**Kick-off: pallet-size warehouse robot with a fixed deck**

A rental firm wants a driverless robot that carries pallets and stacked cases between picking places and docks. Its units go from site to site, meet poor floors and get knocked by trucks. Damaged covers must be changed on the customer's floor with hand tools. We plan 300 a year.

**Load**
- 600 kg: a 1,200 x 800 mm pallet or a stack 1 m tall. Its centre may lie 100 mm to the side or 150 mm lengthwise.
- Pickers load by hand: deck no higher than 360 mm.
- Empty mass 260 kg, for the firm's handling gear.

**Driving**
- Turns on the spot in a 1.8 m aisle and passes 1.1 m doorways.
- 1.4 m/s loaded, 5% ramps, 5 mm door sills.
- All wheels stay down on floors twisted by 10 mm across the wheels.
- Dry, dusty halls.

**Power**
- 48 V, 8 hours on one battery, moving half the time.
- Two people change the battery on site in ten minutes.
- The firm's docks have two contacts, one above the other, 30 mm apart and centred 95 mm above the floor, giving 54.75 V and 50 A. The robot's own contacts must be dead away from the dock.

**Top modules**
- The firm's racks and conveyors bolt on with four M12 screws at 760 mm across by 914 mm along.

**Safety**
- ISO 3691-4. It must detect people all round and have emergency stops within reach from every side.

**Our shop**
We fabricate and machine steel. There is no room for a full-size welding jig, and no press tools will be made for this volume.

---

I start with weights. With 600 kg on deck I expect about 893 kg gross, since my estimate of the empty robot is 293 kg. That is over the target already, and I come back to it. The load cases are: payload amidships, 100 mm aside, 150 mm fore or aft, a braked 1 m stack, a ramp and a sill.

**Turning in the aisle**

The drive wheels go amidships, one each side, 600 mm apart, so the robot turns about its own centre. Drive wheels 500 mm towards one end would save a pair of casters, but the far corner would then sweep a 2.5 m circle. The body is 1,380 x 900 mm, which takes the pallet with room round it. With contact edges 19.5 mm proud, a plain rectangle sweeps 1.70 m and leaves 50 mm a side in the aisle. Cutting the corners by 92 x 160 mm brings that to 1.60 m and 100 mm a side.

**Six wheels on a twisted floor**

Two drive wheels and four casters fixed to a stiff frame will not all stay down. A 7 mm polyurethane tread gives tenths of a millimetre, not 10. Sprung rear casters are the usual answer. On 10 mm of twist one goes down 5 mm and the other up. With the deck empty each carries about 400 N, so they may be no stiffer than 400 / 5 = 80 N/mm. Filling the deck adds some 910 N to each, so the tail sinks 11 mm, the robot tilts 0.8 degrees, and a laser plane is 140 mm off at 10 m.

So the frame stands on three pivots without springs. On each side a rocker joins the drive wheel to the front caster, pivoting 250 mm ahead of the axle. At the back one pendulum carries both casters and swings 1.5 degrees each way, which is 600 x tan 1.5 = 15.7 mm between them. Where a 5% ramp begins, the rocker turns 2.86 x (1 - 250/805) = 2.0 degrees against the frame; it has 2.5.

The battery, 300 mm wide and 160 mm high, has to leave rearward between the rear casters. A straight beam at caster height would shut it in, so the pendulum is an arch with its underside 35 mm above the battery. With the load amidships the rear casters carry 2,620 N together. I size it for the load 300 mm aft, twice what is asked, with a shock factor of 1.5: (2,620 + 5,886 x 300/805) x 1.5 = 7.2 kN at the pivot. On two bushes 20 mm in bore and 10 mm long that is 18 MPa. The crown, 50 mm deep with a 23 mm bore and 24 mm thick, sees 3,600 x 300 / 9,030 = 120 MPa in plain bending, before any stress peak at the bore. S355 yields at 345 MPa in this thickness; fatigue at the bore is still to be worked out.

Rolled plate is too uneven in thickness for a running fit. The pendulum is faced to 24 mm, and with two 1.5 mm bush flanges on a 27.5 mm sleeve this leaves 0.5 mm of end play. A sill's knock would twist this short pivot, so a horn plate behind each leg runs in an acetal guide in the frame, 90 mm above the floor.

**Drive**

The ramp needs 893 x 9.81 x (0.05 + 0.02) x 0.1 / 2 = 31 Nm per wheel, with 2% for rolling. A 750 W, 2.39 Nm servo motor through a 20:1 planetary reducer gives 2.39 x 20 x 0.94 = 45 Nm, and 90 for seconds. At 3,000 rpm the 200 mm wheel runs 1.57 m/s. The reducer is good for 120 Nm and 6.5 kN radially. The heavier wheel carries about 2.1 kN with the load 100 mm aside. Motor, brake and encoder lie in line with the wheel, and 50 mm remain between the two encoders.

About 37% of the weight lies on the drive wheels, so a stop at 1 m/s2 needs a friction of 0.28. With the load 100 mm aside, the lighter wheel keeps 1,600 - 520 = 1,080 N and needs 0.41. Down a 5% ramp it needs 893 x 1.49 / 2 / 1,080 = 0.62, more than dust may give, so I set the scanners' stopping fields before release from braking distances measured there, which may cost speed downhill.

**A frame that locates itself**

A tube frame needs a jig to hold its angles. I use laser-cut plates with tabs, slots and cross laps that set each other before welding. Two 6 mm S355 webs run lengthwise, with S235 floors, bulkheads, sills and a 4 mm shelf round them. Each web needs an arch for its gearmotor, so a tower stands over the arch and leaves 148 mm of depth there. Only the bridges that hold the pendulum need a gauge, bolted between them for welding.

The deck is two 5 mm S355 load plates on turned posts, either side of a sunk channel. The channel is aluminium: at 418 x 1,380 x 5 mm it weighs 7.8 kg against 22.6 in steel. Four of the posts have the M12 threads for modules, and braces from the webs hold them.

**Seeing out, and taking knocks**

Scanners in the middle of each end would leave the sides blind. One at the rear right corner and one at the front left cover all round, if the body lets them look along it. So it has an open waist from 174 to 231 mm, and the scan plane lies at 190 mm. The waist lights have a groove for that plane.

Covers are 1.5 mm DC01, laser cut and folded, which needs no tool of its own at 300 a year. The end and corner skirts drop behind the contact edges' rails, and the side skirts hook over the bumper bar. M5 screws in the waist hold them, some behind the lights, which pull off. Doors in the upper band have quarter-turn locks. The lights and edge rails are sawn from extruded profile. Small repeated plastic pieces, such as the lights' rounded tips, are moulded.

**Power and cables**

A 48 V, 60 Ah pack holds 2,880 Wh. Controls, sensors and lights take about 120 W. Driving takes about 893 x 9.81 x 0.02 x 1.4 / 0.8 = 307 W at 80% efficiency, half the time. That makes 273 W, or 10.5 hours.

Power passes a 60 A fuse and two stop contactors in series, then a 20 A fuse for each drive. A third contactor cuts off the positive charge contact until a coded dock switch is made and the wheels stand, so there is no voltage between the two. Most signals run in one harness along the middle of the shelf, with branches to both sides. Leads to doors and skirts have a loop, so that a cover comes off far enough to unplug.

**Assembly and service**

The frame is welded and coated, and the rockers are built up on the bench. The rockers go in from below and the pendulum from above, then the power plate, electronics tray and battery. Covers, scanners and deck come last. To change the battery, pull off the rear light, undo two screws, lift the skirt off, part the plugs, remove the latch and slide 28 kg out. The power fuses lie behind the front skirt, which is slower to reach than a door.

**Check against the memo**

- 600 kg: to be tested. I estimate about 145 MPa in the frame under a box pallet on four feet. The load test must also show the deck's sag under a single heavy case, as the covers are only 1.5 mm below it.
- Load off centre: met. The limits are 130 mm aside, and 200 mm forward for a 1 m stack stopped by the holding brakes. Aft, the pendulum is sized for 300 mm.
- Pallet and deck height: met, 320 mm.
- Empty mass: missed, about 293 kg against 260. The welded frame is 107 kg of it, and the pendulum adds weight that I accept for the floors. At least 33 kg must come out of frame, rockers and covers before release, with strength, sag and tipping worked out again, as gear rated for 260 must not lift this robot at 293.
- Aisle and doorway: met, a 1.60 m circle and 962 mm over the stop buttons.
- Speed and ramp: met on the level and uphill, 1.57 m/s, and 31 Nm of 45. Speed down the ramp: to be tested.
- 5 mm sill: missed from rest with the load off centre; rolling over it is to be tested. From rest the front casters, with 2,900 N on them, need about 2,900 x 0.484 + 175 = 1,580 N of the drives' 1,800, rolling included. That takes a friction of 0.49, which a dusty floor may not give. With the load 150 mm forward they need about 1,820 N, and with it 150 mm aft the rear ones need about 1,970, so the robot must roll onto the sill. If it has stopped against one, the control must back it off for a run at 0.3 m/s, which gives 40 J where lifting 3,720 N by 5 mm takes 19.
- Twisted floor: met, 15.7 mm.
- Dry, dusty halls: not shown. The wheel bays are open and the covers' seams have no seals, so the dust ratings of drives, plugs and contactors must be settled before release.
- 48 V: met. Eight hours: 10.5 by calculation, to be tested.
- Battery change in ten minutes: to be tested.
- Module interface: met, four M12 threads at 760 x 914 mm.
- Dock: met for the contacts' height and spacing, and for dead contacts away from it. They stand 10.5 mm out and the stop button above them 31, so the dock's own contacts must stand more than 20.5 mm proud of its face, or 9 mm once the buttons are sunk behind the contact edges: to be asked of the firm, then tested. The 50 A runs through 16 mm2 leads and the 60 A fuse, whose heating the same test must show.
- Covers changed with hand tools: met, except at the two scanner corners. There the scanner's cap dips into the ledge, so it must be raised first and levelled again: to be tested.
- ISO 3691-4: to be tested. There are four stop buttons, one on each face. They stand 31 mm out and the contact edges 19.5, so a flat wall meets a button first. The buttons must be sunk by more than 11.5 mm.
- No full-size jig or press tools: met.

The model does not have two changes yet: it still carries the 33 kg that must come out, and its stop buttons still stand ahead of the contact edges.

design.py (build123d, millimetres) builds the pieces and their assembly, and ends with product, the parts list, where each made piece names the folder of its shop programs. Its other words: bodies: what moves as one, the first standing still; joins: how the copies of a body hold; joints: a tree, each at 0 in the pose drawn; stops: copies that meet at the end of a range; couples: gears, screws, belts and cables; rolls: how it runs on the floor; order: each copy with the way it comes from, and how far; show: about six seconds of the product at work; along: threaded on before the wire is fixed; carries: the load of its use; yearly: how many are made in a year; spec: the ratings, loads, sizes and flows of such a product; drives: what moves each axis; tools: tool points with their payload; unit: two parts of one bought reducer or screw; harnesses: wires and cables with their ends, holds and runs, cut to length. Part 1 of 4:

FILE: design.py
"""Pallet-size warehouse robot with a fixed deck: 600 kg on two rocker-mounted drive wheels and four casters. +y is forward."""
from functools import cache
from math import cos, radians, sin, sqrt, tan

from build123d import *


# ---- Body
LENGTH, WIDTH, HEIGHT, CLEARANCE = 1380, 900, 320, 30
END_Y, SIDE_X = LENGTH / 2, WIDTH / 2
CUT_Y, CUT_ANGLE = 160, 30  # corner cut, along the side
CUT_X = CUT_Y * tan(radians(CUT_ANGLE))
SEAM_X, SEAM_Y, SEAM = 210, 440, 1  # each cover ends SEAM short of its seam
CORE_X, CORE_Y = 350, 580  # the waist
LEDGE_Z, BAND_Z, WALL_TOP = 174, 231, 223
SKIRT_Z, SIDE_SKIRT_Z, REAR_GAP_Z, REAR_TONGUE = 52, 38, 63, 60  # the rear skirt stands clear of the contact edge beside its tongue
CLIP_U, CLIP_W = 260, 30  # side skirts' clips
SKIN, SKIN_R, BAR, PLATE, THICK, DECK_T, TRAY_T = 1.5, 2, 4, 6, 15, 5, 5
TAPPED_T, COVER_HOLE = 5, 6.6  # what the covers' M5 screws go into, and their holes, with room to set the seams
FREE = {3: 3.4, 4: 4.5, 5: 5.5, 6: 6.6, 8: 9, 10: 11, 12: 13.5}  # clearance holes
WASHER_T = {5: 1.2, 6: 1.6}  # ISO 7093

# ---- Deck: two load plates either side of a sunk channel
CHANNEL_W, CHANNEL_T, EDGE_BREAK = 350, 5, 0.5
INSET_MARGIN, INSET_T, INSET_R = 20, 2, 10  # edges of the panel in the channel
INSET_W, INSET_L = CHANNEL_W - 2 * INSET_MARGIN, LENGTH - 2 * INSET_MARGIN
DECK_Z = HEIGHT - DECK_T
CHANNEL_Z = DECK_Z - CHANNEL_T
DECK_GAP = 1.5  # the loaded deck stays clear of the covers
BAND_TOP, END_DOOR_TOP = DECK_Z - DECK_GAP, CHANNEL_Z - DECK_GAP

# ---- Waist lights: out from the waist wall, and up from the ledge
SIDE_GLOW, SIDE_GLOW_U, END_GLOW, END_GLOW_U = 670, -125, 280, 45  # length and middle of the bright part, which lies away from the scanner
GLOW_BACK, GLOW_FRONT, GLOW_H, GLOW_R, GLOW_FALL, GLOW_T = 24, 92, 56, 6, 1.5, 1.5  # it pulls out under the band; the level walls close in toward the front, for draft
GLOW_RIM_R, GLOW_GROOVE_R, SCAN_GROOVE = 4, 1.5, 12  # the scan plane runs through a groove
TIP_AXIS, TIP_T, TIP_SPIGOT, TIP_PLAY = 5, 3, 4, 0.1  # the quarter-round tips, in which the light fades
TRIM_HEAD, TRIM_SHANK, TRIM_FLANGE, TRIM_NECK, TRIM_H = 12, 8, 9.5, 25, 27  # the lights clip over headed studs
LIP_L, LIP_BARB, SIDE_TRIMS, END_TRIMS = 10, 0.4, (-410, -220, -30, 160), (-55, 145)
LED_Z, LED_T, SIDE_LED_L, END_LED_L, SIDE_LED_U, END_LED_U = 193, 4, 620, 270, 170, -80  # light bars and their plugs

# ---- Fittings, as u along their face and height
FITTING_Z, PANEL_HOLE, PANEL_THREAD = 271, 22.3, 22  # IEC 60947-5-1 panel hole
KEY_W, KEY_TO, LOCK_FLATS = 3.2, 24.1 - PANEL_HOLE / 2, 20.2  # IEC 60947-5-1 key notch; flats of a quarter-turn lock's cut-out
SIDE_LOCK, END_LOCK, SIDE_STOP, SIDE_EYE = 387, 150, 183, -15
BUTTON_U, BUTTON_Z, FRONT_EYE_Z = 130, 116, 148
RECESS_W, RECESS_H, RECESS_DEEP, RECESS_Z, RECESS_WALL = 170, 80, 45, 125, 2.5
SCREEN_U, SCREEN_HOLES, SELECTORS = 40, [(-32, -25), (32, -25), (-32, 25), (32, 25)], (-25, -62)
STUD_U, STUD_V, STUD_HOLE, EAR = 97, 20, 7, 3  # the hole clears a weld stud's flange
CHARGE_Z, CONTACT_V, CONTACT_U, CONTACT_L, CONTACT_W, CONTACT_T = 95, 15, 50, 140, 16, 8  # the dock's contacts stand 95 high
CARRIER_W, CARRIER_H, CARRIER_BOSS, CARRIER_FLANGE, CONTACT_SUNK, SLEEVE_HOLE = 160, 56, 8, 6, 4, 10.5
RIB_W, RIB_TOP, DOCK_SWITCH_AT = 8, 14, (140, 116)  # the rib stands 2 above the contacts
DEPTH_U, DEPTH_BACK, DEPTH_HOLES = 81, 28, 22.5  # depth cameras behind the front door
WAIST_SCREW_Z, SIDE_SCREWS, END_SCREWS, CORNER_SCREWS = 212, (-380, -130, 130, 380), (-172, 172), (-55, 55)
LENS_H, LENS_WRAP, LENS_END, LENS_BACK, LENS_THREAD, LENS_POSTS = 20, 17, 168, 14, 8, (13, 155)
BRACKET_FROM, BRACKET_W, BRACKET_TOP, BAND_SCREWS, BAND_SCREW_Z, BAND_STUD, BAND_STUD_Z = 23, 90, BAND_TOP - SKIN - SKIN_R, (75, 101), 298, 88, 260  # u from the lock
LOCK_DEEP, CAM_T, CAM_L, CAM_W, COATS = 18, 3, 32, 16, 0.3  # the cam clears the shelf whichever way it turns
EDGE_Z, RAIL_FLOOR, EDGE_LEAD_U, LEAD_HOLE, MITRE_GAP = 45, 2, 60, 9, 3
RAILS = {"End rail": (354, (-150, 0, 150)), "Corner rail": (178, (-55, 55)), "Side rail": (86, (-20, 20))}  # length, screws
NUMBER_AT, SIDE_LABEL_AT, END_LABEL_AT, LABEL_T = (-312, 119), (64, 275), (84, 275), 1

# ---- Frame
FLOOR_Z, FLOOR_FROM = CLEARANCE + PLATE, 100
SHELF_UNDER = BAND_Z + 2
SHELF_Z = SHELF_UNDER + BAR
WEB_X, BULKHEAD_Y, SILL_X, SILL_END, CAP_Z, SLOT_PLAY = 189, 115, 373, 485, 162, 0.2
WEB_IN, WEB_OUT, WEB_END = WEB_X - PLATE / 2, WEB_X + PLATE / 2, CORE_Y - SKIN - TAPPED_T
WEB_LAP_Z, SILL_LAP_Z, WAIST_RAIL_H, WAIST_RAIL_END, GUSSET_W = 135, 100, 30, 160, 125
TOWERS = [(-540, -410), (-60, 60), (410, 540)]  # where the webs rise to the deck channel
TAB, FLOOR_TABS, CAP_TABS, KNEE_TABS, RAIL_TABS, CHANNEL_TABS = 30, (215, 470), (175, 468), (75, 190), (-200, 200), (-435, 435)  # a tab's length, and the middles of the tabs
FOOT_TAB, ROCKER_STOP_Z = 85, 153  # a gusset's foot tab, from the web; its lower end is the rocker's solid stop
POST_X, POST_Y, INNER_POST_X, SPIGOT_D, SPIGOT_L, POST_RUN_OUT = 380, 457, 245, 12, 3, 5
DECK_POST, MODULE_POST = (24, 6, 16), (30, 12, 24)  # diameter, thread, its depth
JIB_FROM, JIB_TO, JIB_H, JIB_HEEL = 85, POST_X - MODULE_POST[0] / 2 - WEB_OUT, 30, 20  # head of gussets and knees, from the web
PLATE_SCREWS = [(INNER_POST_X, -POST_Y), (POST_X, 0), (INNER_POST_X, POST_Y)]
PLATE_HOLES, MODULE_HOLE = [(POST_X, -POST_Y), (POST_X, POST_Y)], 13.5  # over four M12 threads for top modules and lifting eyes
DECK_POSTS, MODULE_POSTS = ([(s * x, y) for s in (1, -1) for x, y in spots] for spots in (PLATE_SCREWS, PLATE_HOLES))
BAY_X, BAY_YS, BELLY_X, BELLY_Y, GROMMET_Z, GROMMET_HOLE = 140, (160, 525), 100, 124, 58, 28

# ---- Running gear
WHEEL_X, WHEEL_D, WHEEL_W, HUB_D, HUB_RIM, HUB_WEB = 300, 200, 60, 186, 160, 14
AXLE_Z = WHEEL_D / 2
WHEEL_PILOT, WHEEL_PCD = 32, 54
MOTOR_X, MOTOR_SQUARE, MOTOR_PILOT, MOTOR_PCD, MOTOR_SHAFT, MOTOR_FLANGE = 185, 80, 70, 90, 19, 8  # 80 mm servo flange
STATOR_L, BRAKE_L, ENCODER_L = 100, 35, 25
NOSE_D, REDUCER_PCD, REDUCER_FLANGE, RATIO = 90, 106, 8, 20
ARM_X, CHEEK_X = 250, 292  # inner faces
OUTPUT_FACE, MOUNT_FACE = WHEEL_X - MOTOR_X, ARM_X - MOTOR_X
# The frame stands on three pivots, the rockers' and the pendulum's: 600 kg may be centred up to 130 aside or 360 forward, or 200 forward as a 1 m stack under full braking.
# Loaded amidships, 37 % of the weight lies on the drive wheels: a stop at 1 m/s2 needs a friction of 0.28.
PIVOT_Y, PIVOT_Z, PIN_D, PIN_PLAY, PIN_L, PIN_PROUD, ROCK = 250, 85, 30, 0.1, 210, 13, 2.5
TUBE_D, TUBE_BORE, BUSH_D, BUSH_L, BUSH_COLLAR, BUSH_FLANGE, BUSH_PRESS = 50, 34, 36, 26, 46, 4, 0.08
TUBE_COLLAR, TUBE_PLAY, BUSH_BORE = 56, 0.05, PIN_D + 0.06  # pressing closes the bore by 0.07, which leaves 0.09 of play on the pin
TUBE_FROM, TUBE_TO = WEB_OUT + 0.5 + BUSH_FLANGE, SILL_X - PLATE / 2 - 0.5 - BUSH_FLANGE
KEEPER_SLOT, KEEPER_FLAT, KEEPER_PITCH, KEEPER_UP, GREASE_DEEP, GREASE_CROSS, NIPPLE_THREAD = 6.5, 10, 44, 25, 62, 55, 10
FRONT_CASTER_Y, CASTER_Y, CASTER_H, CASTER_D, CASTER_PLATE, TRAIL = 570, 520, 128, 100, 6, 35
CASTER_HOLES = [(s * 52.5, t * 40) for s in (1, -1) for t in (1, -1)]  # 105 x 80 caster plate
BUFFER_ARM, BUFFER_H, BUFFER_LAND, ARM_TAB, CHEEK_TAB, NOSE_Y = 92, 15, 35, 145, -45, 475

# ---- Pendulum: it arches over the battery and shares the load between the rear casters
PENDULUM_Y, PENDULUM_Z, PENDULUM_T, SWING = -490, 282, 24, 1.5  # faced to thickness, which sets the pivot's end play
ARCH_H, ARCH_CROWN, ARCH_FALL, ARCH_R, ARCH_GAP = 50, 20, 10, 6, 2  # its top falls away from the crown, clear of the deck
SWING_ROOM, LEG_W, LEG_SCREWS = 8, 40, (162, 187)
LEG_X = WEB_OUT + SWING_ROOM + LEG_W / 2
LEG_IN, LEG_OUT, PAD_TOP = LEG_X - LEG_W / 2, LEG_X + LEG_W / 2, CASTER_H + THICK
TENON_W, TENON_L, HORN_T = 16, 10, 19  # the horn is faced to thickness, to run in its guide
HORN_Y, HORN_Z, HORN_TIP, HORN_HEEL, HORN_TOE, HORN_TOP = PENDULUM_Y - (PENDULUM_T + HORN_T) / 2, 90, 173, LEG_X + TENON_W / 2, 255, 205
BRIDGE_HOLE, BRIDGE_TOP, BRIDGE_LEAD = 13, CHANNEL_Z - 1 - PENDULUM_Z, 1
BRIDGE_GAP, DRAW_UP = PENDULUM_T + 2 * ARCH_GAP, 0.5  # the sleeve drops in with this play, and the bolt draws the bridges onto it
SLEEVE_D, SLEEVE_BORE, SLEEVE_PLAY, SLEEVE_L = 20, 12.5, 0.15, BRIDGE_GAP - DRAW_UP  # the play lets the horns settle in their guides
LINER_D, LINER_L, LINER_COLLAR, LINER_FLANGE = 23, 10, 30, 1.5  # ISO 3547 flanged bush 20 x 23 x 11.5, in an H7 seat
GUIDE_BASE, GUIDE_SPIGOT, GUIDE_SLOT, GUIDE_T, GUIDE_DEEP, GUIDE_R = (94, 44), (60, 36), (48, HORN_T + 0.8), 10, 5, 3.5
GUIDE_HOLES = [(-38, 0), (38, 0)]
PAD_STOP_Z = PENDULUM_Z - (PENDULUM_Z - PAD_TOP) / cos(radians(SWING)) + (WEB_OUT + GUSSET_W) * tan(radians(SWING))

# ---- Battery and electrics
BATTERY_W, BATTERY_L, BATTERY_H, BATTERY_Z, BATTERY_STOP = 300, 400, 160, 62, (100, 195)
BATTERY_BACK = -(BULKHEAD_Y + PLATE / 2 + BUFFER_H + BATTERY_L)
BATTERY_PLUG_X, SLIDE_L, SLIDE_SEAT, SLIDE_SINK = -85, 444, 12, 19
SLIDE_RAMP, SLIDE_FLARE = (12, 3), (36, 10)  # lead-ins of bed and lip: length, rise
LATCH_X, LATCH_PITCH, LATCH_FOOT, LATCH_UP = 80, 50, 27, 50
POWER_T, STUD_TOP, STUD_PITCH, ROW_Y, BUS_T, RING_T = 6, 55, 24, 500, 3, 1.5
POWER_Z = FLOOR_Z + POWER_T
ROW_X = (135, 103, 60, 8, -44, -87, -119)  # control fuse, main fuse, charge contactor, two stop contactors, two drive fuses
FUSE_PITCH, RETURN_AT, RETURN_STUDS, RETURN_TOP = 50, (-75, 370), (60, 36, 12, -12, -36, -60), 22
CONVERTER_AT, SERVO_Y, SERVO_Z = (75, 205), 380, 165
TRAY_W, TRAY_L, TRAY_Y, MOUNT_H = 570, 328, -236, 10
TRAY_Z = SHELF_Z + MOUNT_H + TRAY_T
TRAY_MOUNTS = [(s * 268, t * 149) for s in (1, -1) for t in (1, -1)]
COMPUTER_AT, SAFETY_AT, BOARD_AT = (-185, 0), (175, 83), (160, -80)  # on the tray
BOARD_W, BOARD_L, BOARD_T, SPACER_H = 100, 160, 1.6, 8
BOARD_HOLES = [(x, y) for x in (-28, 44) for y in (-74, 0, 74)]
SWITCH_AT, IMU_AT, SPEAKER_AT, AERIAL_AT = (135, 0), (-110, 0), (-372, -545), (300, 625)
RELEASE_AT, INLET_AT, INLET_H = (-265, -545), (400, 335), 16
LIDAR_AT, LIDAR_SHEET, LIDAR_HOLES = (340, -600), 2, [(s * 24, t * 12) for s in (1, -1) for t in (1, -1)]
SCAN_Z, LIDAR_BEAM, LIDAR_WELL = 190, 82, 80  # the scan plane meets a 200 mm body on the floor; the scanner's cap dips into the ledge
LIDAR_FOOT, LEVEL_Z = 62, SHELF_Z + 5.5  # each bracket is levelled by nuts on three studs
LEVEL_STUDS, LIDAR_TOP = [(-LIDAR_FOOT, 0), (LIDAR_FOOT, -15), (LIDAR_FOOT, 15)], SCAN_Z + LIDAR_BEAM - LEVEL_Z
CAMERA_FOOT = [(-20, -24), (20, -24)]
FEET = {  # fixing holes of bought units, about their middles
    "Computer": [(s * 45, t * 127) for s in (1, -1) for t in (1, -1)],
    "Safety controller": [(s * 57, t * 60) for s in (1, -1) for t in (1, -1)],
    "Servo drive": [(s * 55, t * 52) for s in (1, -1) for t in (1, -1)],
    "Network switch": [(0, -61), (0, 61)], "Inertial unit": [(0, -26), (0, 26)], "Speaker": [(0, -34), (0, 34)],
    "Converter": [(0, -56), (0, 56)], "Contactor": [(0, -31), (0, 31)], "Fuse holder": [(0, -42), (0, 42)], "Return bus": [(-78, 0), (78, 0)],
    "Release converter": [(0, -36), (0, 36)], "Charge socket": [(0, -9.5), (0, 9.5)],
}
# Cable ties: x, y, the way the bundle runs, and the height of its middle
TIE_BAR, TIE_SLOT = 8, 10
TRAY_TIES = {"t1": (0, -380, "y", 9), "t2": (0, -300, "y", 10), "t3": (0, -220, "y", 11), "t4": (0, -150, "y", 12), "t5": (0, -88, "y", 12)}
BRIDGE_Y, BRIDGE_W = 295, 30  # the shelf spans the power bay here
SHELF_TIES = {
    "s0": (0, -530, "y", 9), "s1": (0, -450, "y", 9), "s2": (0, -20, "y", 13), "s3": (0, 50, "y", 13),
    "s4": (0, 170, "y", 12), "s5": (0, 310, "y", 10), "s6": (0, 450, "y", 10), "s7": (0, 530, "y", 8), "inlet": (250, 383, "x", 8),
    **{f"{end}{side}{k}": (s * x, t * 592, "x", 3 if s == t else 6) for end, t in (("f", 1), ("b", -1)) for side, s in (("r", 1), ("l", -1)) for k, x in enumerate((50, 160))},
    **{f"{name}{side}": (s * x, 95, "x", 4) for side, s in (("r", 1), ("l", -1)) for name, x in (("v", 90), ("w", 220))},
    **{f"d{side}": (s * 55, BRIDGE_Y, "y", 5) for side, s in (("r", 1), ("l", -1))},
    **{f"w{side}{k}": (s * (315 if abs(y) < POST_Y else 265), y, "y", 3)  # the last pass between deck post and jib
       for side, s in (("r", 1), ("l", -1)) for k, y in enumerate((-480, -275, -130, 15, 170, 295, 480))},
}
FLOOR_TIES = {"p1": (0, 185, "y", 7), "p2": (0, 270, "y", 7), "p3": (0, 440, "y", 8), "q1": (105, 595, "x", 4), "q2": (-5, 595, "x", 3), "q3": (-115, 595, "x", 2)}
WEB_TIES = {"front": (548, 105, "y", 5), "rear": (-548, 105, "y", 5)}  # y and z on the web
PANEL_TIES, PANEL_TIE_Y, TIE_MOUNT_H = (-110, -15, 85), -600, 5  # mounts under the rear skirt's ledge
PLUGS = {  # socket mouth: along the row, across the other way (0: round), depth
    "SB50": (36, 16.5, 15), "XT60": (16, 8.6, 8), "M23": (28.4, 0, 12), "M12 8": (15.4, 0, 9), "M12 4": (15.4, 0, 9), "SMA": (8.4, 0, 4),
    "RJ45": (14, 13.4, 13), "USB-A": (16.4, 8.4, 12), "USB-C": (12.4, 7, 6.5), "D-sub 9": (31.5, 15.4, 6), "JST PH 2": (6.2, 5, 4.5),
    "XT30": (10.6, 5.6, 6), "Mini-Fit 2x2": (10, 10, 9), "Mega-Fit 2x3": (18.8, 13.4, 11),
    **{f"JST XH {n}": (2.5 * n + 2.7, 6, 5) for n in (2, 3, 4, 6)},
    **{f"Micro-Fit 2x{n}": (3 * n + 1.3, 7.3, 6) for n in range(1, 6)},
    **{f"pluggable 3.81 {n}": (3.81 * n + 1.3, 11.4, 6) for n in range(8, 14)},
}
X, Y, Z, NX, NY, NZ = (1, 0, 0), (0, 1, 0), (0, 0, 1), (-1, 0, 0), (0, -1, 0), (0, 0, -1)
PORTS = {  # plug, mouth, way out, row
    "Motor stator": {"power": ("M23", (0, 54, -55), Y, X)},
    "Motor encoder": {"signal": ("M12 8", (0, 50, -12), Y, X)},
    "Servo drive": {"motor": ("Mega-Fit 2x3", (-73, 0, 19), NX, Y), "encoder": ("D-sub 9", (-73, 33, 19), NX, Z),
                    "supply": ("XT60", (-45, 0, 38), Z, X), "io": ("Micro-Fit 2x5", (15, 0, 38), Z, X), "monitor": ("Micro-Fit 2x3", (45, 0, 38), Z, X)},
    "Battery": {"power": ("SB50", (BATTERY_PLUG_X, -15, 98), NZ, X), "signal": ("Micro-Fit 2x4", (BATTERY_PLUG_X - 26, -12, 115), NX, Y)},
    "Computer": {**{f"usb{k}": ("USB-A", (68, 105 - 24 * k, 20), X, Y) for k in range(5)}, "lan": ("RJ45", (68, -22, 20), X, Y),
                 "wlan1": ("SMA", (68, -46, 20), X, Y), "io": ("Micro-Fit 2x3", (68, -72, 20), X, Y), "wlan2": ("SMA", (68, -100, 20), X, Y)},
    "Safety controller": {f"x{k}": (f"pluggable 3.81 {ways}", (-51, y, z), NX, Y)
                          for k, (ways, y, z) in enumerate(((11, -53, 14), (12, -3, 14), (13, 51, 14), (8, -53, 35), (9, 51, 35), (10, -3, 35)), 1)},
    "Network switch": {**{f"lan{k}": ("RJ45", (-38, 36 - 24 * k, 16), NX, Y) for k in range(3)}, "power": ("Micro-Fit 2x1", (-38, -38, 16), NX, Y)},
    "Inertial unit": {"io": ("Micro-Fit 2x2", (23, 0, 10), X, Y)},
    "Speaker": {"io": ("JST PH 2", (22, 0, 18), X, Y)},
    "Aerial": {"feed": ("SMA", (0, 0, 16), Z, X)},
    **{name: {"in": ("Mini-Fit 2x2", (0, 36, 36), Z, X), "out": (outlet, (0, 8, 36), Z, X)} for name, outlet in (("Control converter", "Micro-Fit 2x1"), ("Computer converter", "XT30"))},
    "Release converter": {"io": ("Micro-Fit 2x2", (23, -15, 12), X, Y)},
    "Contactor": {"coil": ("Micro-Fit 2x2", (0, 26, 22), Y, X)},
    "Lidar": {"safety": ("M12 8", (-15, -44, -14), NY, X), "lan": ("M12 4", (15, -44, -14), NY, X)},
    "Depth camera": {"usb": ("USB-C", (0, 0, 0), NZ, X)},
    "Round camera": {"usb": ("USB-C", (0, 0, -24), NZ, X)},
    "Screen": {"io": ("Micro-Fit 2x2", (0, 0, -6), NZ, X)},
    **{name: {"io": (f"JST XH {ways}", (0, 0, -32), NZ, X)}
       for name, ways in (("Stop button", 4), ("Dock switch", 2), ("Master switch", 2), ("Reset button", 3), ("Selector", 4))},
    "Power button": {"io": ("Micro-Fit 2x3", (0, 0, -32), NZ, X)},
    "Side light bar": {"io": ("JST PH 2", (SIDE_LED_U - SIDE_GLOW_U, 0, -7), NZ, X)},
    "End light bar": {"io": ("JST PH 2", (END_LED_U - END_GLOW_U, 0, -7), NZ, X)},
}
CUT = Mode.SUBTRACT


# ======== Features that many pieces share
def rect(x0, x1, y0, y1, r=0, mode=Mode.ADD):
    """A rectangle by its edges, in the open sketch."""
    with Locations(((x0 + x1) / 2, (y0 + y1) / 2)):
        if r:
            RectangleRounded(abs(x1 - x0), abs(y1 - y0), r, mode=mode)
        else:
            Rectangle(abs(x1 - x0), abs(y1 - y0), mode=mode)


def slot(x0, x1, y0, y1):
    """Takes a tab with these edges, in the open sketch."""
    rect(min(x0, x1) - SLOT_PLAY, max(x0, x1) + SLOT_PLAY, min(y0, y1) - SLOT_PLAY, max(y0, y1) + SLOT_PLAY, mode=CUT)


def span(middle, long=TAB):
    return middle - long / 2, middle + long / 2


def holes(spots, d):
    """Round holes in the open sketch."""
    with Locations(*spots):
        Circle(d / 2, mode=CUT)


def block(w, l, z0, z1, r=0, at=((0, 0),), mode=Mode.ADD, on=Plane.XY):
    """Rectangular bosses or pockets between two heights, in the open part."""
    with BuildSketch() as plan:
        for x, y in at:
            rect(x - w / 2, x + w / 2, y - l / 2, y + l / 2, r)
    extrude(on.offset(z0) * plan.sketch, amount=z1 - z0, dir=on.z_dir, mode=mode)


def rod(d, z0, z1, at=((0, 0),), mode=Mode.ADD, on=Plane.XY):
    """Round bosses or holes between two heights, in the open part."""
    with BuildSketch() as plan:
        with Locations(*at):
            Circle(d / 2)
    extrude(on.offset(z0) * plan.sketch, amount=z1 - z0, dir=on.z_dir, mode=mode)


def hexagon(flats, z0, z1, mode=Mode.ADD):
    with BuildSketch(Plane.XY.offset(z0)) as plan:
        RegularPolygon(flats / 2, 6, major_radius=False)
    extrude(plan.sketch, amount=z1 - z0, dir=Z, mode=mode)


def shape(points):
    with BuildSketch() as outline:
        Polygon(*points, align=None)
    return outline.sketch


def turned(profile, mode=Mode.ADD):
    """Revolves (radius, z) points about z, in the open part."""
    revolve(Plane.XZ * shape(profile), Axis.Z, mode=mode)


def beside(path, gap):
    """The open path moved to its left."""
    ways = [Vector(b[0] - a[0], b[1] - a[1]).normalized() for a, b in zip(path, path[1:])]
    lefts = [Vector(-w.Y, w.X) for w in ways]
    shifts = [(a + b) * (gap / (1 + a.dot(b))) for a, b in zip([lefts[0], *lefts], [*lefts, lefts[-1]])]
    return [(x + s.X, y + s.Y) for (x, y), s in zip(path, shifts)]


def bent(path, t, r):
    """Section of a sheet that lies left of the path, with inside radius r."""
    other = beside(path, t)
    with BuildSketch() as section:
        Polygon(*path, *other[::-1], align=None)
        for a, b, c, twin in zip(path, path[1:], path[2:], other[1:]):
            left = (b[0] - a[0]) * (c[1] - b[1]) > (b[1] - a[1]) * (c[0] - b[0])
            for corner, radius in ((b, r + t * left), (twin, r + t * (not left))):
                fillet(section.vertices().sort_by_distance((*corner, 0))[0], radius)
    return section.sketch


def circle_of(d, count, start=0):
    return [(d / 2 * cos(radians(start + 360 * k / count)), d / 2 * sin(radians(start + 360 * k / count))) for k in range(count)]


def about(centre, spots):
    return [(centre[0] + x, centre[1] + y) for x, y in spots]


def in_plan(place, spots):
    return [tuple((place * Pos(*p)).position)[:2] for p in spots]


def outline(inset):
    """The body's eight corners."""
    corner = beside([(SIDE_X, 0), (SIDE_X, END_Y - CUT_Y), (SIDE_X - CUT_X, END_Y), (0, END_Y)], inset)[1:3]
    half = corner + [(-x, y) for x, y in corner[::-1]]
    return half + [(-x, -y) for x, y in half]


def tie_slots(ties, wide, shift_y=0):
    """Two slots with a bar between them for each cable tie."""
    for x, y, way, _ in ties.values():
        with Locations(Pos(x, y - shift_y) * Rot(0, 0, 90 * (way == "x"))):
            with GridLocations(TIE_BAR + wide, 0, 2, 1):
                RectangleRounded(wide, TIE_SLOT, 1.5, mode=CUT)


def sockets(unit):
    """The shrouds of a bought unit's sockets, in the open part."""
    for plug, mouth, out, row in PORTS[unit].values():
        w, h, deep = PLUGS[plug]
        face = Plane(mouth, row, out)
        if h:
            block(w + 2, h + 2, -deep - 3, 0, on=face)
            block(w, h, -2, 0, mode=CUT, on=face)
        else:
            rod(w + 3, -deep - 6, 0, on=face)
            rod(w, -2, 0, mode=CUT, on=face)


def upright(a, b):
    """The upright plane through a and b of the plan, about their middle; its z points right of a to b."""
    way = Vector(b[0] - a[0], b[1] - a[1]).normalized()
    return Plane(((a[0] + b[0]) / 2, (a[1] + b[1]) / 2, 0), way, (way.Y, -way.X, 0))


# Faces of the body: x along the face, y outward, z up
FRONT, REAR = Pos(0, END_Y), Rot(0, 0, 180) * Pos(0, END_Y)
LEFT, RIGHT = Rot(0, 0, 90) * Pos(0, SIDE_X), Rot(0, 0, -90) * Pos(0, SIDE_X)
ENDS, SIDES, HALVES = (FRONT, REAR), (LEFT, RIGHT), (Location(), Rot(0, 0, 180))
SIDE_LEDGE, END_LEDGE = SIDE_X - CORE_X, END_Y - CORE_Y
# A corner cover about the corner of the uncut rectangle
CORNER = [(0, SEAM_Y + SEAM - END_Y), (0, -CUT_Y), (-CUT_X, 0), (SEAM_X + SEAM - SIDE_X, 0)]
CORNER_WALL = [(-SIDE_LEDGE, SEAM_Y - END_Y), (SEAM_X - SIDE_X, -END_LEDGE)]
LIDARS = [h * Pos(*LIDAR_AT, LEVEL_Z) * Rot(0, 0, -135) for h in HALVES]
CAMERA_STANDS = [FRONT * Pos(s * DEPTH_U, -DEPTH_BACK, SHELF_Z) for s in (1, -1)]


def on_cut(along, deep):
    """A point by the corner cut, from its corner with the side."""
    a = radians(CUT_ANGLE)
    return (-along * sin(a) - deep * cos(a), along * cos(a) - deep * sin(a))


# ======== Frame: laser-cut plates that slot together and are MAG welded
def make_floor():
    """Lies under the webs; a rim runs round each caster bay and backs the bumper bar."""
    edge = outline(SKIN + BAR)[:4]
    bay = [(WEB_OUT, 0), (415, 0), (415, 560), (354, 666), (250, 666), (WEB_OUT, 608)]
    with BuildPart() as floor:
        with BuildSketch() as plan:
            Polygon((edge[0][0], FLOOR_FROM), *edge, (edge[-1][0], FLOOR_FROM), align=None)
            fillet(plan.vertices().sort_by(Axis.Y)[2:], BAR)
            for s in (1, -1):
                Polygon(*[(s * x, y) for x, y in bay[::s]], align=None, mode=CUT)
                rect(s * 30, s * 115, 140, 545, 15, CUT)
                for y in FLOOR_TABS:
                    slot(*span(s * WEB_X, PLATE), *span(y))
            holes([(s * BAY_X, y) for s in (1, -1) for y in BAY_YS], 6)
            holes([(-LATCH_X + s * LATCH_PITCH / 2, LATCH_FOOT - BATTERY_BACK) for s in (1, -1)], 6)
            holes([(s * BELLY_X, BELLY_Y) for s in (1, -1)], 5)
            tie_slots(FLOOR_TIES, PLATE)
        extrude(amount=PLATE)
    return floor.part


def make_web():
    lap = PLATE / 2 + SLOT_PLAY
    with BuildPart() as web:
        with BuildSketch(Plane.YZ):
            rect(-WEB_END, WEB_END, FLOOR_Z, SHELF_UNDER)
            for y0, y1 in TOWERS:
                rect(y0, y1, SHELF_UNDER, CHANNEL_Z)
            for y in CHANNEL_TABS:
                rect(*span(y), CHANNEL_Z, DECK_Z - 1)
            rect(-55, 55, 0, 162, 12, CUT)  # the gearmotor swings in this arch
            for s in (1, -1):
                rect(s * BULKHEAD_Y - lap, s * BULKHEAD_Y + lap, WEB_LAP_Z, DECK_Z, mode=CUT)
                for y in FLOOR_TABS:
                    rect(*span(s * y), CLEARANCE + 1, FLOOR_Z)
            for y in CAP_TABS:
                slot(*span(y), CAP_Z, CAP_Z + PLATE)
            for z in KNEE_TABS:
                slot(*span(-POST_Y, PLATE), *span(z))
            rect(*span(PENDULUM_Y, BRIDGE_GAP), PENDULUM_Z - ARCH_H / 2 - SWING_ROOM, DECK_Z, 3, CUT)  # the pendulum swings in this notch
            slot(*span(PENDULUM_Y, BRIDGE_GAP + 2 * THICK), *span(PENDULUM_Z))  # both bridges
            slot(*span(HORN_Y, GUIDE_SPIGOT[1]), *span(HORN_Z, GUIDE_SPIGOT[0]))
            holes([(HORN_Y, HORN_Z + z) for z, _ in GUIDE_HOLES], 5)
            rect(-400, -170, 85, 185, 25, CUT)
            holes([(PIVOT_Y, PIVOT_Z)], PIN_D + SLOT_PLAY)
            holes(about((SERVO_Y, SERVO_Z), FEET["Servo drive"]), 4)
            tie_slots(WEB_TIES, PLATE)
        extrude(amount=PLATE / 2, both=True)
    return web.part


def make_bulkhead():
    lap, low, high = PLATE / 2 + SLOT_PLAY, SIDE_X - SKIN - BAR, CORE_X - SKIN - TAPPED_T
    with BuildPart() as bulkhead:
        with BuildSketch(Plane.XZ):
            rect(-low, low, FLOOR_Z, CAP_Z + PLATE)
            rect(-high, high, FLOOR_Z, SHELF_UNDER)
            rect(-high - BAR, high + BAR, FLOOR_Z, SHELF_UNDER - WAIST_RAIL_H)  # the waist rails rest on these steps
            for s in (1, -1):
                rect(s * WEB_X - lap, s * WEB_X + lap, 0, WEB_LAP_Z + SLOT_PLAY, mode=CUT)
                rect(s * SILL_X - lap, s * SILL_X + lap, SILL_LAP_Z, DECK_Z, mode=CUT)
                rect(s * (ARM_X - 7), s * (ARM_X + THICK + 7), 0, 145, 6, CUT)  # rocker arm
                rect(s * 15, s * 170, 75, 170, 15, CUT)  # motor cables
                holes([(s * BATTERY_STOP[0], BATTERY_STOP[1])], 6)
            holes([(0, GROMMET_Z)], GROMMET_HOLE)
        extrude(amount=PLATE / 2, both=True)
    return bulkhead.part


def make_sill():
    lap = PLATE / 2 + SLOT_PLAY
    with BuildPart() as sill:
        with BuildSketch(Plane.YZ):
            rect(-BULKHEAD_Y - 25, SILL_END, FLOOR_Z, CAP_Z)
            for s in (1, -1):
                rect(s * BULKHEAD_Y - lap, s * BULKHEAD_Y + lap, 0, SILL_LAP_Z, mode=CUT)
            holes([(0, AXLE_Z)], 76)  # a key reaches the wheel screws
            holes([(PIVOT_Y, PIVOT_Z)], PIN_D + SLOT_PLAY)
            holes([(PIVOT_Y + s * KEEPER_PITCH / 2, PIVOT_Z + KEEPER_UP) for s in (1, -1)], 6)
        extrude(amount=PLATE / 2, both=True)
    return sill.part


def make_cap():
    """About the web's outer face. The rocker's buffers meet it between its windows."""
    with BuildPart() as cap:
        with BuildSketch():
            rect(0, SILL_X - WEB_OUT, BULKHEAD_Y + PLATE / 2, SILL_END)
            for y in CAP_TABS:
                rect(1 - PLATE, 0, *span(y))
            rect(35, 145, *span(PIVOT_Y, 2 * (BUFFER_ARM - BUFFER_LAND)), 20, CUT)
            rect(35, 145, PIVOT_Y + BUFFER_ARM + BUFFER_LAND, POST_Y - 25, 20, CUT)
            slot(*span(FOOT_TAB), *span(POST_Y, PLATE))
        extrude(amount=PLATE)
    return cap.part


def jib():
    """Rises through the shelf and reaches over the waist rail to a module post, in the open sketch."""
    Polygon((JIB_FROM, 0), (GUSSET_W, 0), (GUSSET_W + 1, 1), (JIB_TO, 1), (JIB_TO, JIB_H), (JIB_FROM + JIB_HEEL, JIB_H), (JIB_FROM, JIB_H - JIB_HEEL), align=None)


def make_gusset():
    """Stands on the cap and carries the front posts. Its foot passes through the cap and stops the rocker forward of the buffer."""
    foot = CAP_Z + PLATE - SHELF_UNDER
    with BuildPart() as gusset:
        with BuildSketch(Plane.XZ):
            rect(0, GUSSET_W, foot, 0)
            rect(*span(FOOT_TAB), ROCKER_STOP_Z - SHELF_UNDER, foot)
            jib()
        extrude(amount=PLATE / 2, both=True)
    return gusset.part


def make_knee():
    """Leads the rear posts' moment into floor and shelf; its notch stops the caster pad at the end of the pendulum's swing."""
    foot, pad = FLOOR_Z - SHELF_UNDER, CASTER_H - SHELF_UNDER
    with BuildPart() as knee:
        with BuildSketch(Plane.XZ):
            Polygon((0, 0), (0, foot), (25, foot), (25, foot + 50), (GUSSET_W, pad), (GUSSET_W, 0), align=None)
            jib()
            for z in KNEE_TABS:
                rect(1 - PLATE, 0, *span(z - SHELF_UNDER))
            rect(GUSSET_W - TAB - SWING_ROOM, JIB_TO, foot, PAD_STOP_Z - SHELF_UNDER, PLATE, CUT)
        extrude(amount=PLATE / 2, both=True)
    return knee.part


def make_bridge():
    """One each side of the pendulum, from web to web; about the pivot. They keep a sagging deck channel off it."""
    with BuildPart() as bridge:
        with BuildSketch(Plane.XZ):
            rect(-WEB_IN, WEB_IN, -ARCH_H / 2, BRIDGE_TOP)
            Rectangle(2 * (WEB_OUT - 1), TAB)
            holes([(0, 0)], BRIDGE_HOLE)
        extrude(amount=THICK / 2, both=True)
        chamfer(bridge.edges().filter_by(Axis.X).group_by(Axis.Z)[-1], BRIDGE_LEAD)  # leads the sleeve in
    return bridge.part


def make_bumper_bar():
    """Half of the hoop that backs the skirts and carries the contact edges."""
    path = [(SIDE_X - SKIN, 0.5), *outline(SKIN)[:4], (SKIN - SIDE_X, 0.5)]
    with BuildPart() as bar:
        extrude(bent(path, BAR, BAR), amount=EDGE_Z - CLEARANCE, both=True)
        for name, places in RAIL_PLACES.items():
            for place in places[:2]:
                rod(4, -10, 0, [(u, 0) for u in RAILS[name][1]], CUT, Plane(Pos(0, 0, -EDGE_Z) * place * Rot(-90, 0, 0)))
        rod(LEAD_HOLE, -10, 0, [(s * EDGE_LEAD_U, 0) for s in (1, -1)], CUT, Plane(FRONT * Rot(-90, 0, 0)))
    return bar.part


def make_waist_rail():
    half = [(WAIST_RAIL_END, -CORE_Y), (SEAM_X, -CORE_Y), (CORE_X, -SEAM_Y)]
    path = half + [(x, -y) for x, y in half[::-1]]
    z = WAIST_SCREW_Z - SHELF_UNDER
    with BuildPart() as rail:
        extrude(bent(beside(path, SKIN), TAPPED_T, TAPPED_T), amount=WAIST_RAIL_H, dir=NZ)
        block(TAPPED_T, TAB, 0, BAR - 1, at=[(CORE_X - SKIN - TAPPED_T / 2, y) for y in RAIL_TABS])
        tab = END_SCREWS[1] - (WAIST_RAIL_END + SEAM_X) / 2
        for a, b, spots in zip(path, path[1:], ([tab], CORNER_SCREWS, SIDE_SCREWS, CORNER_SCREWS, [-tab])):
            rod(5, -10, 0, [(u, z) for u in spots], CUT, upright(a, b))
    return rail.part


SHELF_FEET = [p for unit, c in (("Speaker", SPEAKER_AT), ("Network switch", SWITCH_AT), ("Inertial unit", IMU_AT), ("Release converter", RELEASE_AT)) for p in about(c, FEET[unit])]


def make_shelf():
    """Floor of the upper tier, and roof of the scan slot."""
    with BuildPart() as shelf:
        with BuildSketch():
            Polygon(*outline(SKIN + 1), align=None)
            for s in (1, -1):
                for y0, y1 in TOWERS:
                    rect(s * (WEB_IN - SLOT_PLAY), s * (WEB_OUT + SLOT_PLAY), y0 - 0.5, y1 + 0.5, mode=CUT)
                for y0, y1 in zip((135, 574), span(BRIDGE_Y, BRIDGE_W)):
                    rect(s * 25, s * 178, y0, y1, 12, CUT)  # over the power bay
                for y in RAIL_TABS:
                    slot(s * (CORE_X - SKIN - TAPPED_T), s * (CORE_X - SKIN), *span(y))
                rect(s * 25, s * 178, -574, -430, 12, CUT)  # over the battery's plugs
                rect(s * WEB_IN, s * (LEG_OUT + 4), *span(PENDULUM_Y, PENDULUM_T + 7), 2, CUT)  # the pendulum's leg
                for t in (1, -1):
                    rect(s * 205, s * 295, t * 135, t * 365, 15, CUT)
                    slot(s * (WEB_OUT + JIB_FROM), s * (WEB_OUT + JIB_TO), *span(t * POST_Y, PLATE))
                    slot(*span(s * (END_LOCK + BAND_STUD)), t * (END_Y - SKIN - TAPPED_T), t * END_Y)  # band brackets
                    slot(s * (SIDE_X - SKIN - TAPPED_T), s * SIDE_X, *span(t * (SIDE_LOCK + BAND_STUD)))
            rect(-170, 170, -390, -135, 15, CUT)
            holes(DECK_POSTS + MODULE_POSTS, SPIGOT_D + SLOT_PLAY)
            holes(about((0, TRAY_Y), TRAY_MOUNTS) + SHELF_FEET, 4)
            holes(about(INLET_AT, FEET["Charge socket"]), 3)
            holes(about(SPEAKER_AT, [(0, 0), *circle_of(26, 6)]), 7)
            for place in LIDARS:
                holes(in_plan(place, [(0, 0)]), 84)
                Polygon(*in_plan(place, [(-43, -43), (43, -43), (43, 5), (-43, 5)]), align=None, mode=CUT)
                holes(in_plan(place, LEVEL_STUDS), 5)
            for place in CAMERA_STANDS:
                holes(in_plan(place, CAMERA_FOOT), 4)
            for half in HALVES:
                holes(in_plan(half, [AERIAL_AT]), 12.5)
            tie_slots(SHELF_TIES, 5)
        extrude(amount=BAR)
    return shelf.part


def post(d, thread, deep):
    high, core = DECK_Z - SHELF_Z, {6: 5, 12: 10.2}[thread] / 2
    with BuildPart() as part:
        turned([(0, -SPIGOT_L), (SPIGOT_D / 2 - 0.5, -SPIGOT_L), (SPIGOT_D / 2, 0.5 - SPIGOT_L), (SPIGOT_D / 2, 0), (d / 2, 0), (d / 2, high - 0.5), (d / 2 - 0.5, high),
                (thread / 2, high), (thread / 2, high - deep), (core, high - deep), (core, high - deep - POST_RUN_OUT), (0, high - deep - POST_RUN_OUT - core * tan(radians(20)))])
    return part.part


def make_deck_post():
    return post(*DECK_POST)


def make_module_post():
    return post(*MODULE_POST)


def make_band_bracket():
    """Backs a seam of the upper band: a corner band is screwed to it, and a door's cam turns behind it."""
    with BuildPart() as bracket:
        with BuildSketch(Plane.XZ):
            rect(BRACKET_FROM, BRACKET_FROM + BRACKET_W, 0, BRACKET_TOP - SHELF_Z)
            rect(0, SEAM_X + SEAM - END_LOCK, BRACKET_TOP - CHANNEL_T - SHELF_Z, DECK_Z, mode=CUT)  # the end doors hook over this step
            rect(*span(BAND_STUD), 1 - BAR, 0)
            holes([(u, BAND_SCREW_Z - SHELF_Z) for u in BAND_SCREWS], 5)
            holes([(BAND_STUD, BAND_STUD_Z - SHELF_Z)], STUD_HOLE)
        extrude(amount=TAPPED_T / 2, both=True)
    return bracket.part


def countersunk(thread, spots, top):
    """Holes for ISO 10642 heads."""
    with Locations(*[(x, y, top) for x, y in spots]):
        CounterSinkHole(FREE[thread] / 2, 1.12 * thread, counter_sink_angle=90)


def rims(part):
    """The outer edges of a flat plate's two faces."""
    levels = part.faces().filter_by(Plane.XY).sort_by(Axis.Z)
    return levels[0].outer_wire().edges() + levels[-1].outer_wire().edges()


def make_load_plate():
    """One on each side. Its inner edge laps the deck channel and clamps it onto the webs."""
    with BuildPart() as plate:
        with BuildSketch() as plan:
            Polygon(*outline(0), align=None)
            fillet(plan.vertices(), SKIN + SKIN_R)
            rect(CHANNEL_W / 2, WIDTH, -LENGTH, LENGTH, mode=Mode.INTERSECT)
            fillet(plan.vertices().group_by(Axis.X)[0], SKIN_R)
            holes(PLATE_HOLES, MODULE_HOLE)
        extrude(amount=DECK_T)
        chamfer(rims(plate), EDGE_BREAK)
        countersunk(6, PLATE_SCREWS, DECK_T)
    return plate.part


def make_deck_channel():
    """Floor of the channel, from end to end. It spans the webs, whose tabs locate it under the load plates."""
    with BuildPart() as channel:
        with BuildSketch():
            RectangleRounded(2 * (SEAM_X - SEAM), LENGTH, SKIN_R)
            for s in (1, -1):
                for y in CHANNEL_TABS:
                    slot(*span(s * WEB_X, PLATE + 0.6), *span(y, TAB + 0.6))  # with room for the powder
        extrude(amount=CHANNEL_T)
        chamfer(rims(channel), EDGE_BREAK)
    return channel.part


def make_channel_panel():
    """Wear panel, inset in the channel below the level of the load plates."""
    with BuildPart() as panel:
        block(INSET_W, INSET_L, 0, INSET_T, INSET_R)
        chamfer(panel.edges().group_by(Axis.Z)[-1], EDGE_BREAK)
    return panel.part


BELLY_HOLES = [(s * BELLY_X, t * BELLY_Y) for s in (1, -1) for t in (1, -1)]


def make_belly_plate():
    with BuildPart() as belly:
        block(2 * WEB_IN, 2 * BELLY_Y + 26, 0, BAR, 10)
        chamfer(rims(belly), EDGE_BREAK)
        countersunk(5, BELLY_HOLES, BAR)
    return belly.part


# ======== Rockers and wheels, about the pivot
PAD_UNDER = CASTER_H - PIVOT_Z
ROCKER_NOSE = [(35, -42), (NOSE_Y - PIVOT_Y, 18), (NOSE_Y - PIVOT_Y, PAD_UNDER)]
ARM_AXLE = (-PIVOT_Y, AXLE_Z - PIVOT_Z)
REDUCER_HOLES, WHEEL_HOLES = circle_of(REDUCER_PCD, 8, 22.5), circle_of(WHEEL_PCD, 6)


def make_rocker_arm():
    with BuildPart() as arm:
        with BuildSketch(Plane.YZ):
            Polygon((-PIVOT_Y, -42), *ROCKER_NOSE, (-PIVOT_Y, PAD_UNDER), align=None)
            with Locations(ARM_AXLE):
                RectangleRounded(136, 136, 40)
            rect(*span(ARM_TAB), PAD_UNDER, PAD_UNDER + 10)
            holes([(0, 0)], TUBE_D)  # H7, bored with the reducer's seat
            holes([ARM_AXLE], NOSE_D)  # H7 seat of the reducer
            holes(about(ARM_AXLE, REDUCER_HOLES), 6)
        extrude(amount=THICK)
        chamfer(arm.edges().filter_by(GeomType.CIRCLE).filter_by(lambda e: abs(2 * e.radius - NOSE_D) < 0.01).sort_by(Axis.X)[0], 0.5)
    return arm.part

def make_rocker_cheek():
    with BuildPart() as cheek:
        with BuildSketch(Plane.YZ):
            Polygon((-35, -42), *ROCKER_NOSE, (-BUFFER_ARM + 12, PAD_UNDER), (-BUFFER_ARM + 12, 18), align=None)
            rect(*span(CHEEK_TAB), PAD_UNDER, PAD_UNDER + 10)
            holes([(0, 0)], TUBE_D + 0.4)
        extrude(amount=THICK)
    return cheek.part


def make_rocker_pad():
    reach = FRONT_CASTER_Y - PIVOT_Y
    half = [(56, -BUFFER_ARM - 18), (56, reach - 90), (70, reach - 60), (70, reach + 55)]
    with BuildPart() as pad:
        with BuildSketch() as plan:
            Polygon(*half, *[(-x, y) for x, y in half[::-1]], align=None)
            fillet(plan.vertices().group_by(Axis.Y)[-1], 10)
            holes(about((0, reach), CASTER_HOLES), 10)
            holes([(0, -BUFFER_ARM), (0, BUFFER_ARM)], 8)
            slot(-half[0][0], ARM_X + THICK - WHEEL_X, *span(ARM_TAB))
            slot(CHEEK_X - WHEEL_X, CHEEK_X + THICK - WHEEL_X, *span(CHEEK_TAB))
        extrude(amount=THICK)
    return pad.part


TUBE_SHOULDERS = (ARM_X + THICK - TUBE_FROM, CHEEK_X - TUBE_FROM)


def make_pivot_tube():
    """Arm and cheek seat on the shoulders of its collar. It is reamed H7 right through after welding."""
    long, bore, seat, (arm, cheek) = TUBE_TO - TUBE_FROM, BUSH_D / 2, (TUBE_D - TUBE_PLAY) / 2, TUBE_SHOULDERS
    end = [(bore, 0.5), (bore + 0.5, 0), (seat - 1, 0), (seat, 1)]
    with BuildPart() as tube:
        turned([*end, (seat, arm), (TUBE_COLLAR / 2, arm), (TUBE_COLLAR / 2, cheek), (seat, cheek), *[(r, long - z) for r, z in end[::-1]]])
    return tube.part


def make_bush():
    """Its flange is the thrust washer."""
    r, bore = (BUSH_D + BUSH_PRESS) / 2, BUSH_BORE / 2
    with BuildPart() as bush:
        turned([(bore + 0.5, -BUSH_FLANGE), (BUSH_COLLAR / 2, -BUSH_FLANGE), (BUSH_COLLAR / 2, 0), (r, 0), (r, BUSH_L - 1), (r - 0.5, BUSH_L), (bore + 0.5, BUSH_L), (bore, BUSH_L - 0.5), (bore, 0.5 - BUSH_FLANGE)])
    return bush.part


def make_pivot_pin():
    r = (PIN_D - PIN_PLAY) / 2
    with BuildPart() as pin:
        turned([(0, -PIN_L), (r - 1, -PIN_L), (r, 1 - PIN_L), (r, -1), (r - 1, 0), (4, 0), (4, -NIPPLE_THREAD), (3.4, -NIPPLE_THREAD), (3.4, -GREASE_DEEP), (0, -GREASE_DEEP - 3.4 * tan(radians(20)))])
        block(PIN_D, 10, -PIN_PROUD, KEEPER_SLOT - PIN_PROUD, at=[(0, KEEPER_FLAT + 5)], mode=CUT)
        rod(3, -PIN_D, 0, [(0, -GREASE_CROSS)], CUT, Plane.XZ)  # grease comes out between the bushes
    return pin.part


def make_keeper():
    with BuildPart() as keeper:
        with BuildSketch():
            rect(-34, 34, KEEPER_FLAT + 0.1, KEEPER_UP + 12, 3)
            holes([(s * KEEPER_PITCH / 2, KEEPER_UP) for s in (1, -1)], FREE[6])
        extrude(amount=PLATE)
    return keeper.part


RIM_GROOVES, GROOVE_W, GROOVE_D = (-18, 18), 4, HUB_D - 2  # the tread keys into these
RIM = [(HUB_D / 2, -WHEEL_W / 2), *[(d / 2, z + s * GROOVE_W / 2) for z in RIM_GROOVES for d, s in ((HUB_D, -1), (GROOVE_D, -1), (GROOVE_D, 1), (HUB_D, 1))], (HUB_D / 2, WHEEL_W / 2)]


def make_wheel_hub():
    w, rim, pilot = WHEEL_W / 2, HUB_RIM / 2, WHEEL_PILOT / 2
    with BuildPart() as hub:
        turned([(pilot, HUB_WEB), (pilot, 0.5), (pilot + 0.5, 0), (rim, 0), (rim, 1 - w), (rim + 1, -w), *RIM, (rim + 1, w), (rim, w - 1), (rim, HUB_WEB)])
        rod(FREE[8], 0, HUB_WEB, WHEEL_HOLES, CUT)
    return hub.part


def make_tread():
    w, r = WHEEL_W / 2, WHEEL_D / 2
    with BuildPart() as tread:
        turned([(r, -w), (r, w), *RIM[::-1]])
        fillet(tread.edges().filter_by(GeomType.CIRCLE).group_by(SortBy.RADIUS)[-1], 2)
    return tread.part


# ======== Pendulum of the rear casters
def make_pendulum():
    """About its pivot. Each leg stands on a caster pad, located by a tenon, and is screwed to the horn plate behind it; these faces stay bare."""
    top, foot = ARCH_H / 2, PAD_TOP - PENDULUM_Z
    near, far = span(LEG_X, TENON_W)
    half = [(LEG_IN, -top), (LEG_IN, foot), (near, foot), (near, foot - TENON_L), (far, foot - TENON_L), (far, foot), (LEG_OUT, foot), (LEG_OUT, top - ARCH_FALL), (ARCH_CROWN, top)]
    with BuildPart() as pendulum:
        with BuildSketch(Plane.XZ) as arch:
            Polygon(*half, *[(-x, z) for x, z in half[::-1]], align=None)
            chamfer(arch.vertices().group_by(Axis.Y)[0], 2)
            fillet(arch.vertices().filter_by_position(Axis.Y, -top, top - ARCH_FALL), ARCH_R)
            holes([(0, 0)], LINER_D)
            holes([(s * LEG_X, z - PENDULUM_Z) for s in (1, -1) for z in LEG_SCREWS], 12)
        extrude(amount=PENDULUM_T / 2, both=True)
        chamfer(pendulum.edges().filter_by(GeomType.CIRCLE).group_by(SortBy.RADIUS)[-1], EDGE_BREAK)
    return pendulum.part


def make_horn_plate():
    """Stands in the caster pad's slot, welded behind and underneath. Its horn runs in a guide, and leads a sill's knock straight into the web."""
    low, high = span(HORN_Z)
    with BuildPart() as horn:
        with BuildSketch(Plane.XZ) as plan:
            Polygon((HORN_TIP, low), (LEG_IN, low), (HORN_HEEL, high), (HORN_HEEL, PAD_TOP), (HORN_TOE, PAD_TOP), (HORN_TOE, PAD_TOP + 8), (LEG_OUT, HORN_TOP),
                    (LEG_IN, HORN_TOP), (LEG_IN, high), (HORN_TIP, high), align=None)
            chamfer(plan.vertices().group_by(Axis.X)[0], 2)
            fillet(plan.vertices().sort_by_distance((LEG_IN, high, 0))[0], 3)
            holes([(LEG_X, z) for z in LEG_SCREWS], FREE[12])
        extrude(amount=HORN_T / 2, both=True)
    return horn.part


def make_caster_pad():
    """Its tab reaches under the knee."""
    knee, leg, tab = CASTER_Y - POST_Y, CASTER_Y + PENDULUM_Y, WEB_OUT + GUSSET_W - WHEEL_X
    half = knee - PLATE
    with BuildPart() as pad:
        with BuildSketch() as plan:
            rect(LEG_IN - WHEEL_X, 70, -half, half)
            fillet(plan.vertices().group_by(Axis.X)[-1], 10)
            rect(tab - TAB, tab, half, knee + PLATE)
            slot(LEG_IN - WHEEL_X, HORN_HEEL - WHEEL_X, *span(CASTER_Y + HORN_Y, HORN_T))
            slot(*span(LEG_X - WHEEL_X, TENON_W), *span(leg, PENDULUM_T + 2))
            holes(CASTER_HOLES, 10)
        extrude(amount=THICK)
    return pad.part


def make_horn_guide():
    """Its spigot bears in the web's window; the screws only keep it there."""
    with BuildPart() as guide:
        block(*GUIDE_BASE, -GUIDE_T, 0)
        block(*GUIDE_SPIGOT, 0, GUIDE_DEEP, GUIDE_R)
        block(*GUIDE_SLOT, -GUIDE_T, GUIDE_DEEP, GUIDE_R, mode=CUT)
        chamfer(guide.edges().group_by(Axis.Z)[-1], EDGE_BREAK)
        rod(FREE[5], -GUIDE_T, 0, GUIDE_HOLES, CUT)
    return guide.part


def make_pendulum_sleeve():
    """The pivot bolt clamps it between the bridges, and the bushes turn on it."""
    r, bore = (SLEEVE_D - SLEEVE_PLAY) / 2, SLEEVE_BORE / 2
    end = [(bore, 0), (r - EDGE_BREAK, 0), (r, EDGE_BREAK)]
    with BuildPart() as sleeve:
        turned(end + [(x, SLEEVE_L - z) for x, z in end[::-1]])
    return sleeve.part


def make_pendulum_bush():
    with BuildPart() as bush:
        rod(LINER_COLLAR, -LINER_FLANGE, 0)
        rod(LINER_D, 0, LINER_L)
        rod(SLEEVE_D, -LINER_FLANGE, LINER_L, mode=CUT)
    return bush.part


# ======== Bought gearmotor and casters
MOTOR_HOLES = circle_of(MOTOR_PCD, 4, 45)


def make_motor_stator():
    with BuildPart() as stator:
        block(MOTOR_SQUARE, MOTOR_SQUARE, -STATOR_L, 0, 4)
        block(28, 28, -STATOR_L, -MOTOR_FLANGE, 6, [(s * 40, t * 40) for s in (1, -1) for t in (1, -1)], CUT)
        rod(MOTOR_PILOT - 0.03, 0, 3)
        rod(FREE[6], -MOTOR_FLANGE, 0, MOTOR_HOLES, CUT)
        rod(MOTOR_SHAFT + 0.1, -STATOR_L, 3, mode=CUT)
        rod(45, -85.1, -19.9, mode=CUT)
        sockets("Motor stator")
    return stator.part


def make_motor_rotor():
    with BuildPart() as rotor:
        rod(MOTOR_SHAFT, -STATOR_L - BRAKE_L - 10, 35)
        chamfer(rotor.edges().sort_by(Axis.Z)[-1], 0.5)
        rod(44, -85, -20)
        block(6, 6, 8, 33, at=[(0, 9)])  # DIN 6885 key
    return rotor.part


def make_motor_brake():
    with BuildPart() as brake:
        rod(76, -BRAKE_L, 0)
        rod(MOTOR_SHAFT + 0.1, -BRAKE_L, 0, mode=CUT)
    return brake.part


def make_motor_encoder():
    with BuildPart() as encoder:
        rod(74, -ENCODER_L, 0)
        chamfer(encoder.edges().sort_by(Axis.Z)[0], 2)
        rod(MOTOR_SHAFT + 0.1, -12, 0, mode=CUT)
        sockets("Motor encoder")
    return encoder.part


def make_reducer_housing():
    nose = (NOSE_D - 0.03) / 2
    with BuildPart() as housing:
        block(MOTOR_SQUARE, MOTOR_SQUARE, 0, 30, 4)
        turned([(0, 30), (44, 30), (44, MOUNT_FACE - REDUCER_FLANGE), (60, MOUNT_FACE - REDUCER_FLANGE), (60, MOUNT_FACE), (nose, MOUNT_FACE),
                (nose, OUTPUT_FACE - 7), (nose - 1, OUTPUT_FACE - 6), (0, OUTPUT_FACE - 6)])
        turned([(0, 0), (MOTOR_PILOT / 2 + 0.5, 0), (MOTOR_PILOT / 2, 0.5), (MOTOR_PILOT / 2, 4), (17.05, 4), (17.05, 45.1), (9, 45.1), (9, 79.9),
                (40.05, 79.9), (40.05, 100.1), (36.05, 100.1), (36.05, OUTPUT_FACE), (0, OUTPUT_FACE)], CUT)
        rod(FREE[6], MOUNT_FACE - REDUCER_FLANGE, MOUNT_FACE, REDUCER_HOLES, CUT)
        rod(6, 0, 15, MOTOR_HOLES, CUT)
    return housing.part


def make_reducer_input():
    with BuildPart() as sun:
        turned([(MOTOR_SHAFT / 2, 5), (17, 5), (17, 45), (8, 45), (8, 94), (0, 94), (0, 35), (MOTOR_SHAFT / 2, 35)])
        block(6, 6.2, 5, 35, at=[(0, 9.1)], mode=CUT)
    return sun.part


def make_reducer_output():
    pilot = (WHEEL_PILOT - 0.03) / 2
    with BuildPart() as output:
        turned([(0, 94.5), (8.1, 94.5), (8.1, 80), (40, 80), (40, 100), (36, 100), (36, OUTPUT_FACE), (pilot, OUTPUT_FACE), (pilot, OUTPUT_FACE + 7), (pilot - 1, OUTPUT_FACE + 8), (0, OUTPUT_FACE + 8)])
        rod(8, OUTPUT_FACE - 15, OUTPUT_FACE, WHEEL_HOLES, CUT)
    return output.part


def make_caster_plate():
    with BuildPart() as plate:
        block(135, 110, -CASTER_PLATE, 0, 10)
        rod(FREE[10], -CASTER_PLATE, 0, CASTER_HOLES, CUT)
        rod(84, -17, -CASTER_PLATE)
        turned([(0, -17), (30.05, -17), (30.05, -13.05), (36.05, -13.05), (36.05, -7), (0, -7)], CUT)
    return plate.part


def make_caster_fork():
    axle = (-TRAIL, CASTER_D / 2 - CASTER_H)
    with BuildPart() as fork:
        turned([(0, -25), (42, -25), (42, -18), (30, -18), (30, -13), (36, -13), (36, -7.05), (0, -7.05)])
        with BuildSketch(Plane.YZ):
            Polygon((-38, -25), (-TRAIL - 18, axle[1]), (-TRAIL + 13, axle[1] - 12), (38, -25), align=None)
            with Locations(axle):
                Circle(19)
            holes([axle], 20.1)
        extrude(amount=7.9, both=True)
    return fork.part


def make_caster_wheels():
    r = CASTER_D / 2
    half = [(0, 36), (14, 36), (14, 33), (r - 14, 33), (r - 12, 38), (r - 3, 38), (r, 35), (r, 13), (r - 3, 10), (18, 10), (18, 8), (10, 8)]
    with BuildPart() as wheels:
        turned(half + [(x, -z) for x, z in half[::-1]])
    return wheels.part


def make_buffer(d=30, stud=8):
    with BuildPart() as buffer:
        rod(d, 0, BUFFER_H)
        fillet(buffer.edges().sort_by(Axis.Z)[-1], 4)
        rod(stud, -10, 0)
    return buffer.part


def make_grease_nipple():
    with BuildPart() as nipple:
        turned([(0, -5.5), (4, -5.5), (4, 0), (2.4, 0), (2.4, 6), (3.25, 8), (2, 10), (0, 10)])
        hexagon(9, 0, 3)
    return nipple.part


# ======== Lower covers
OUTSIDE = Plane(Rot(-90, 0, 0))  # on a cover's face: z outward, y down
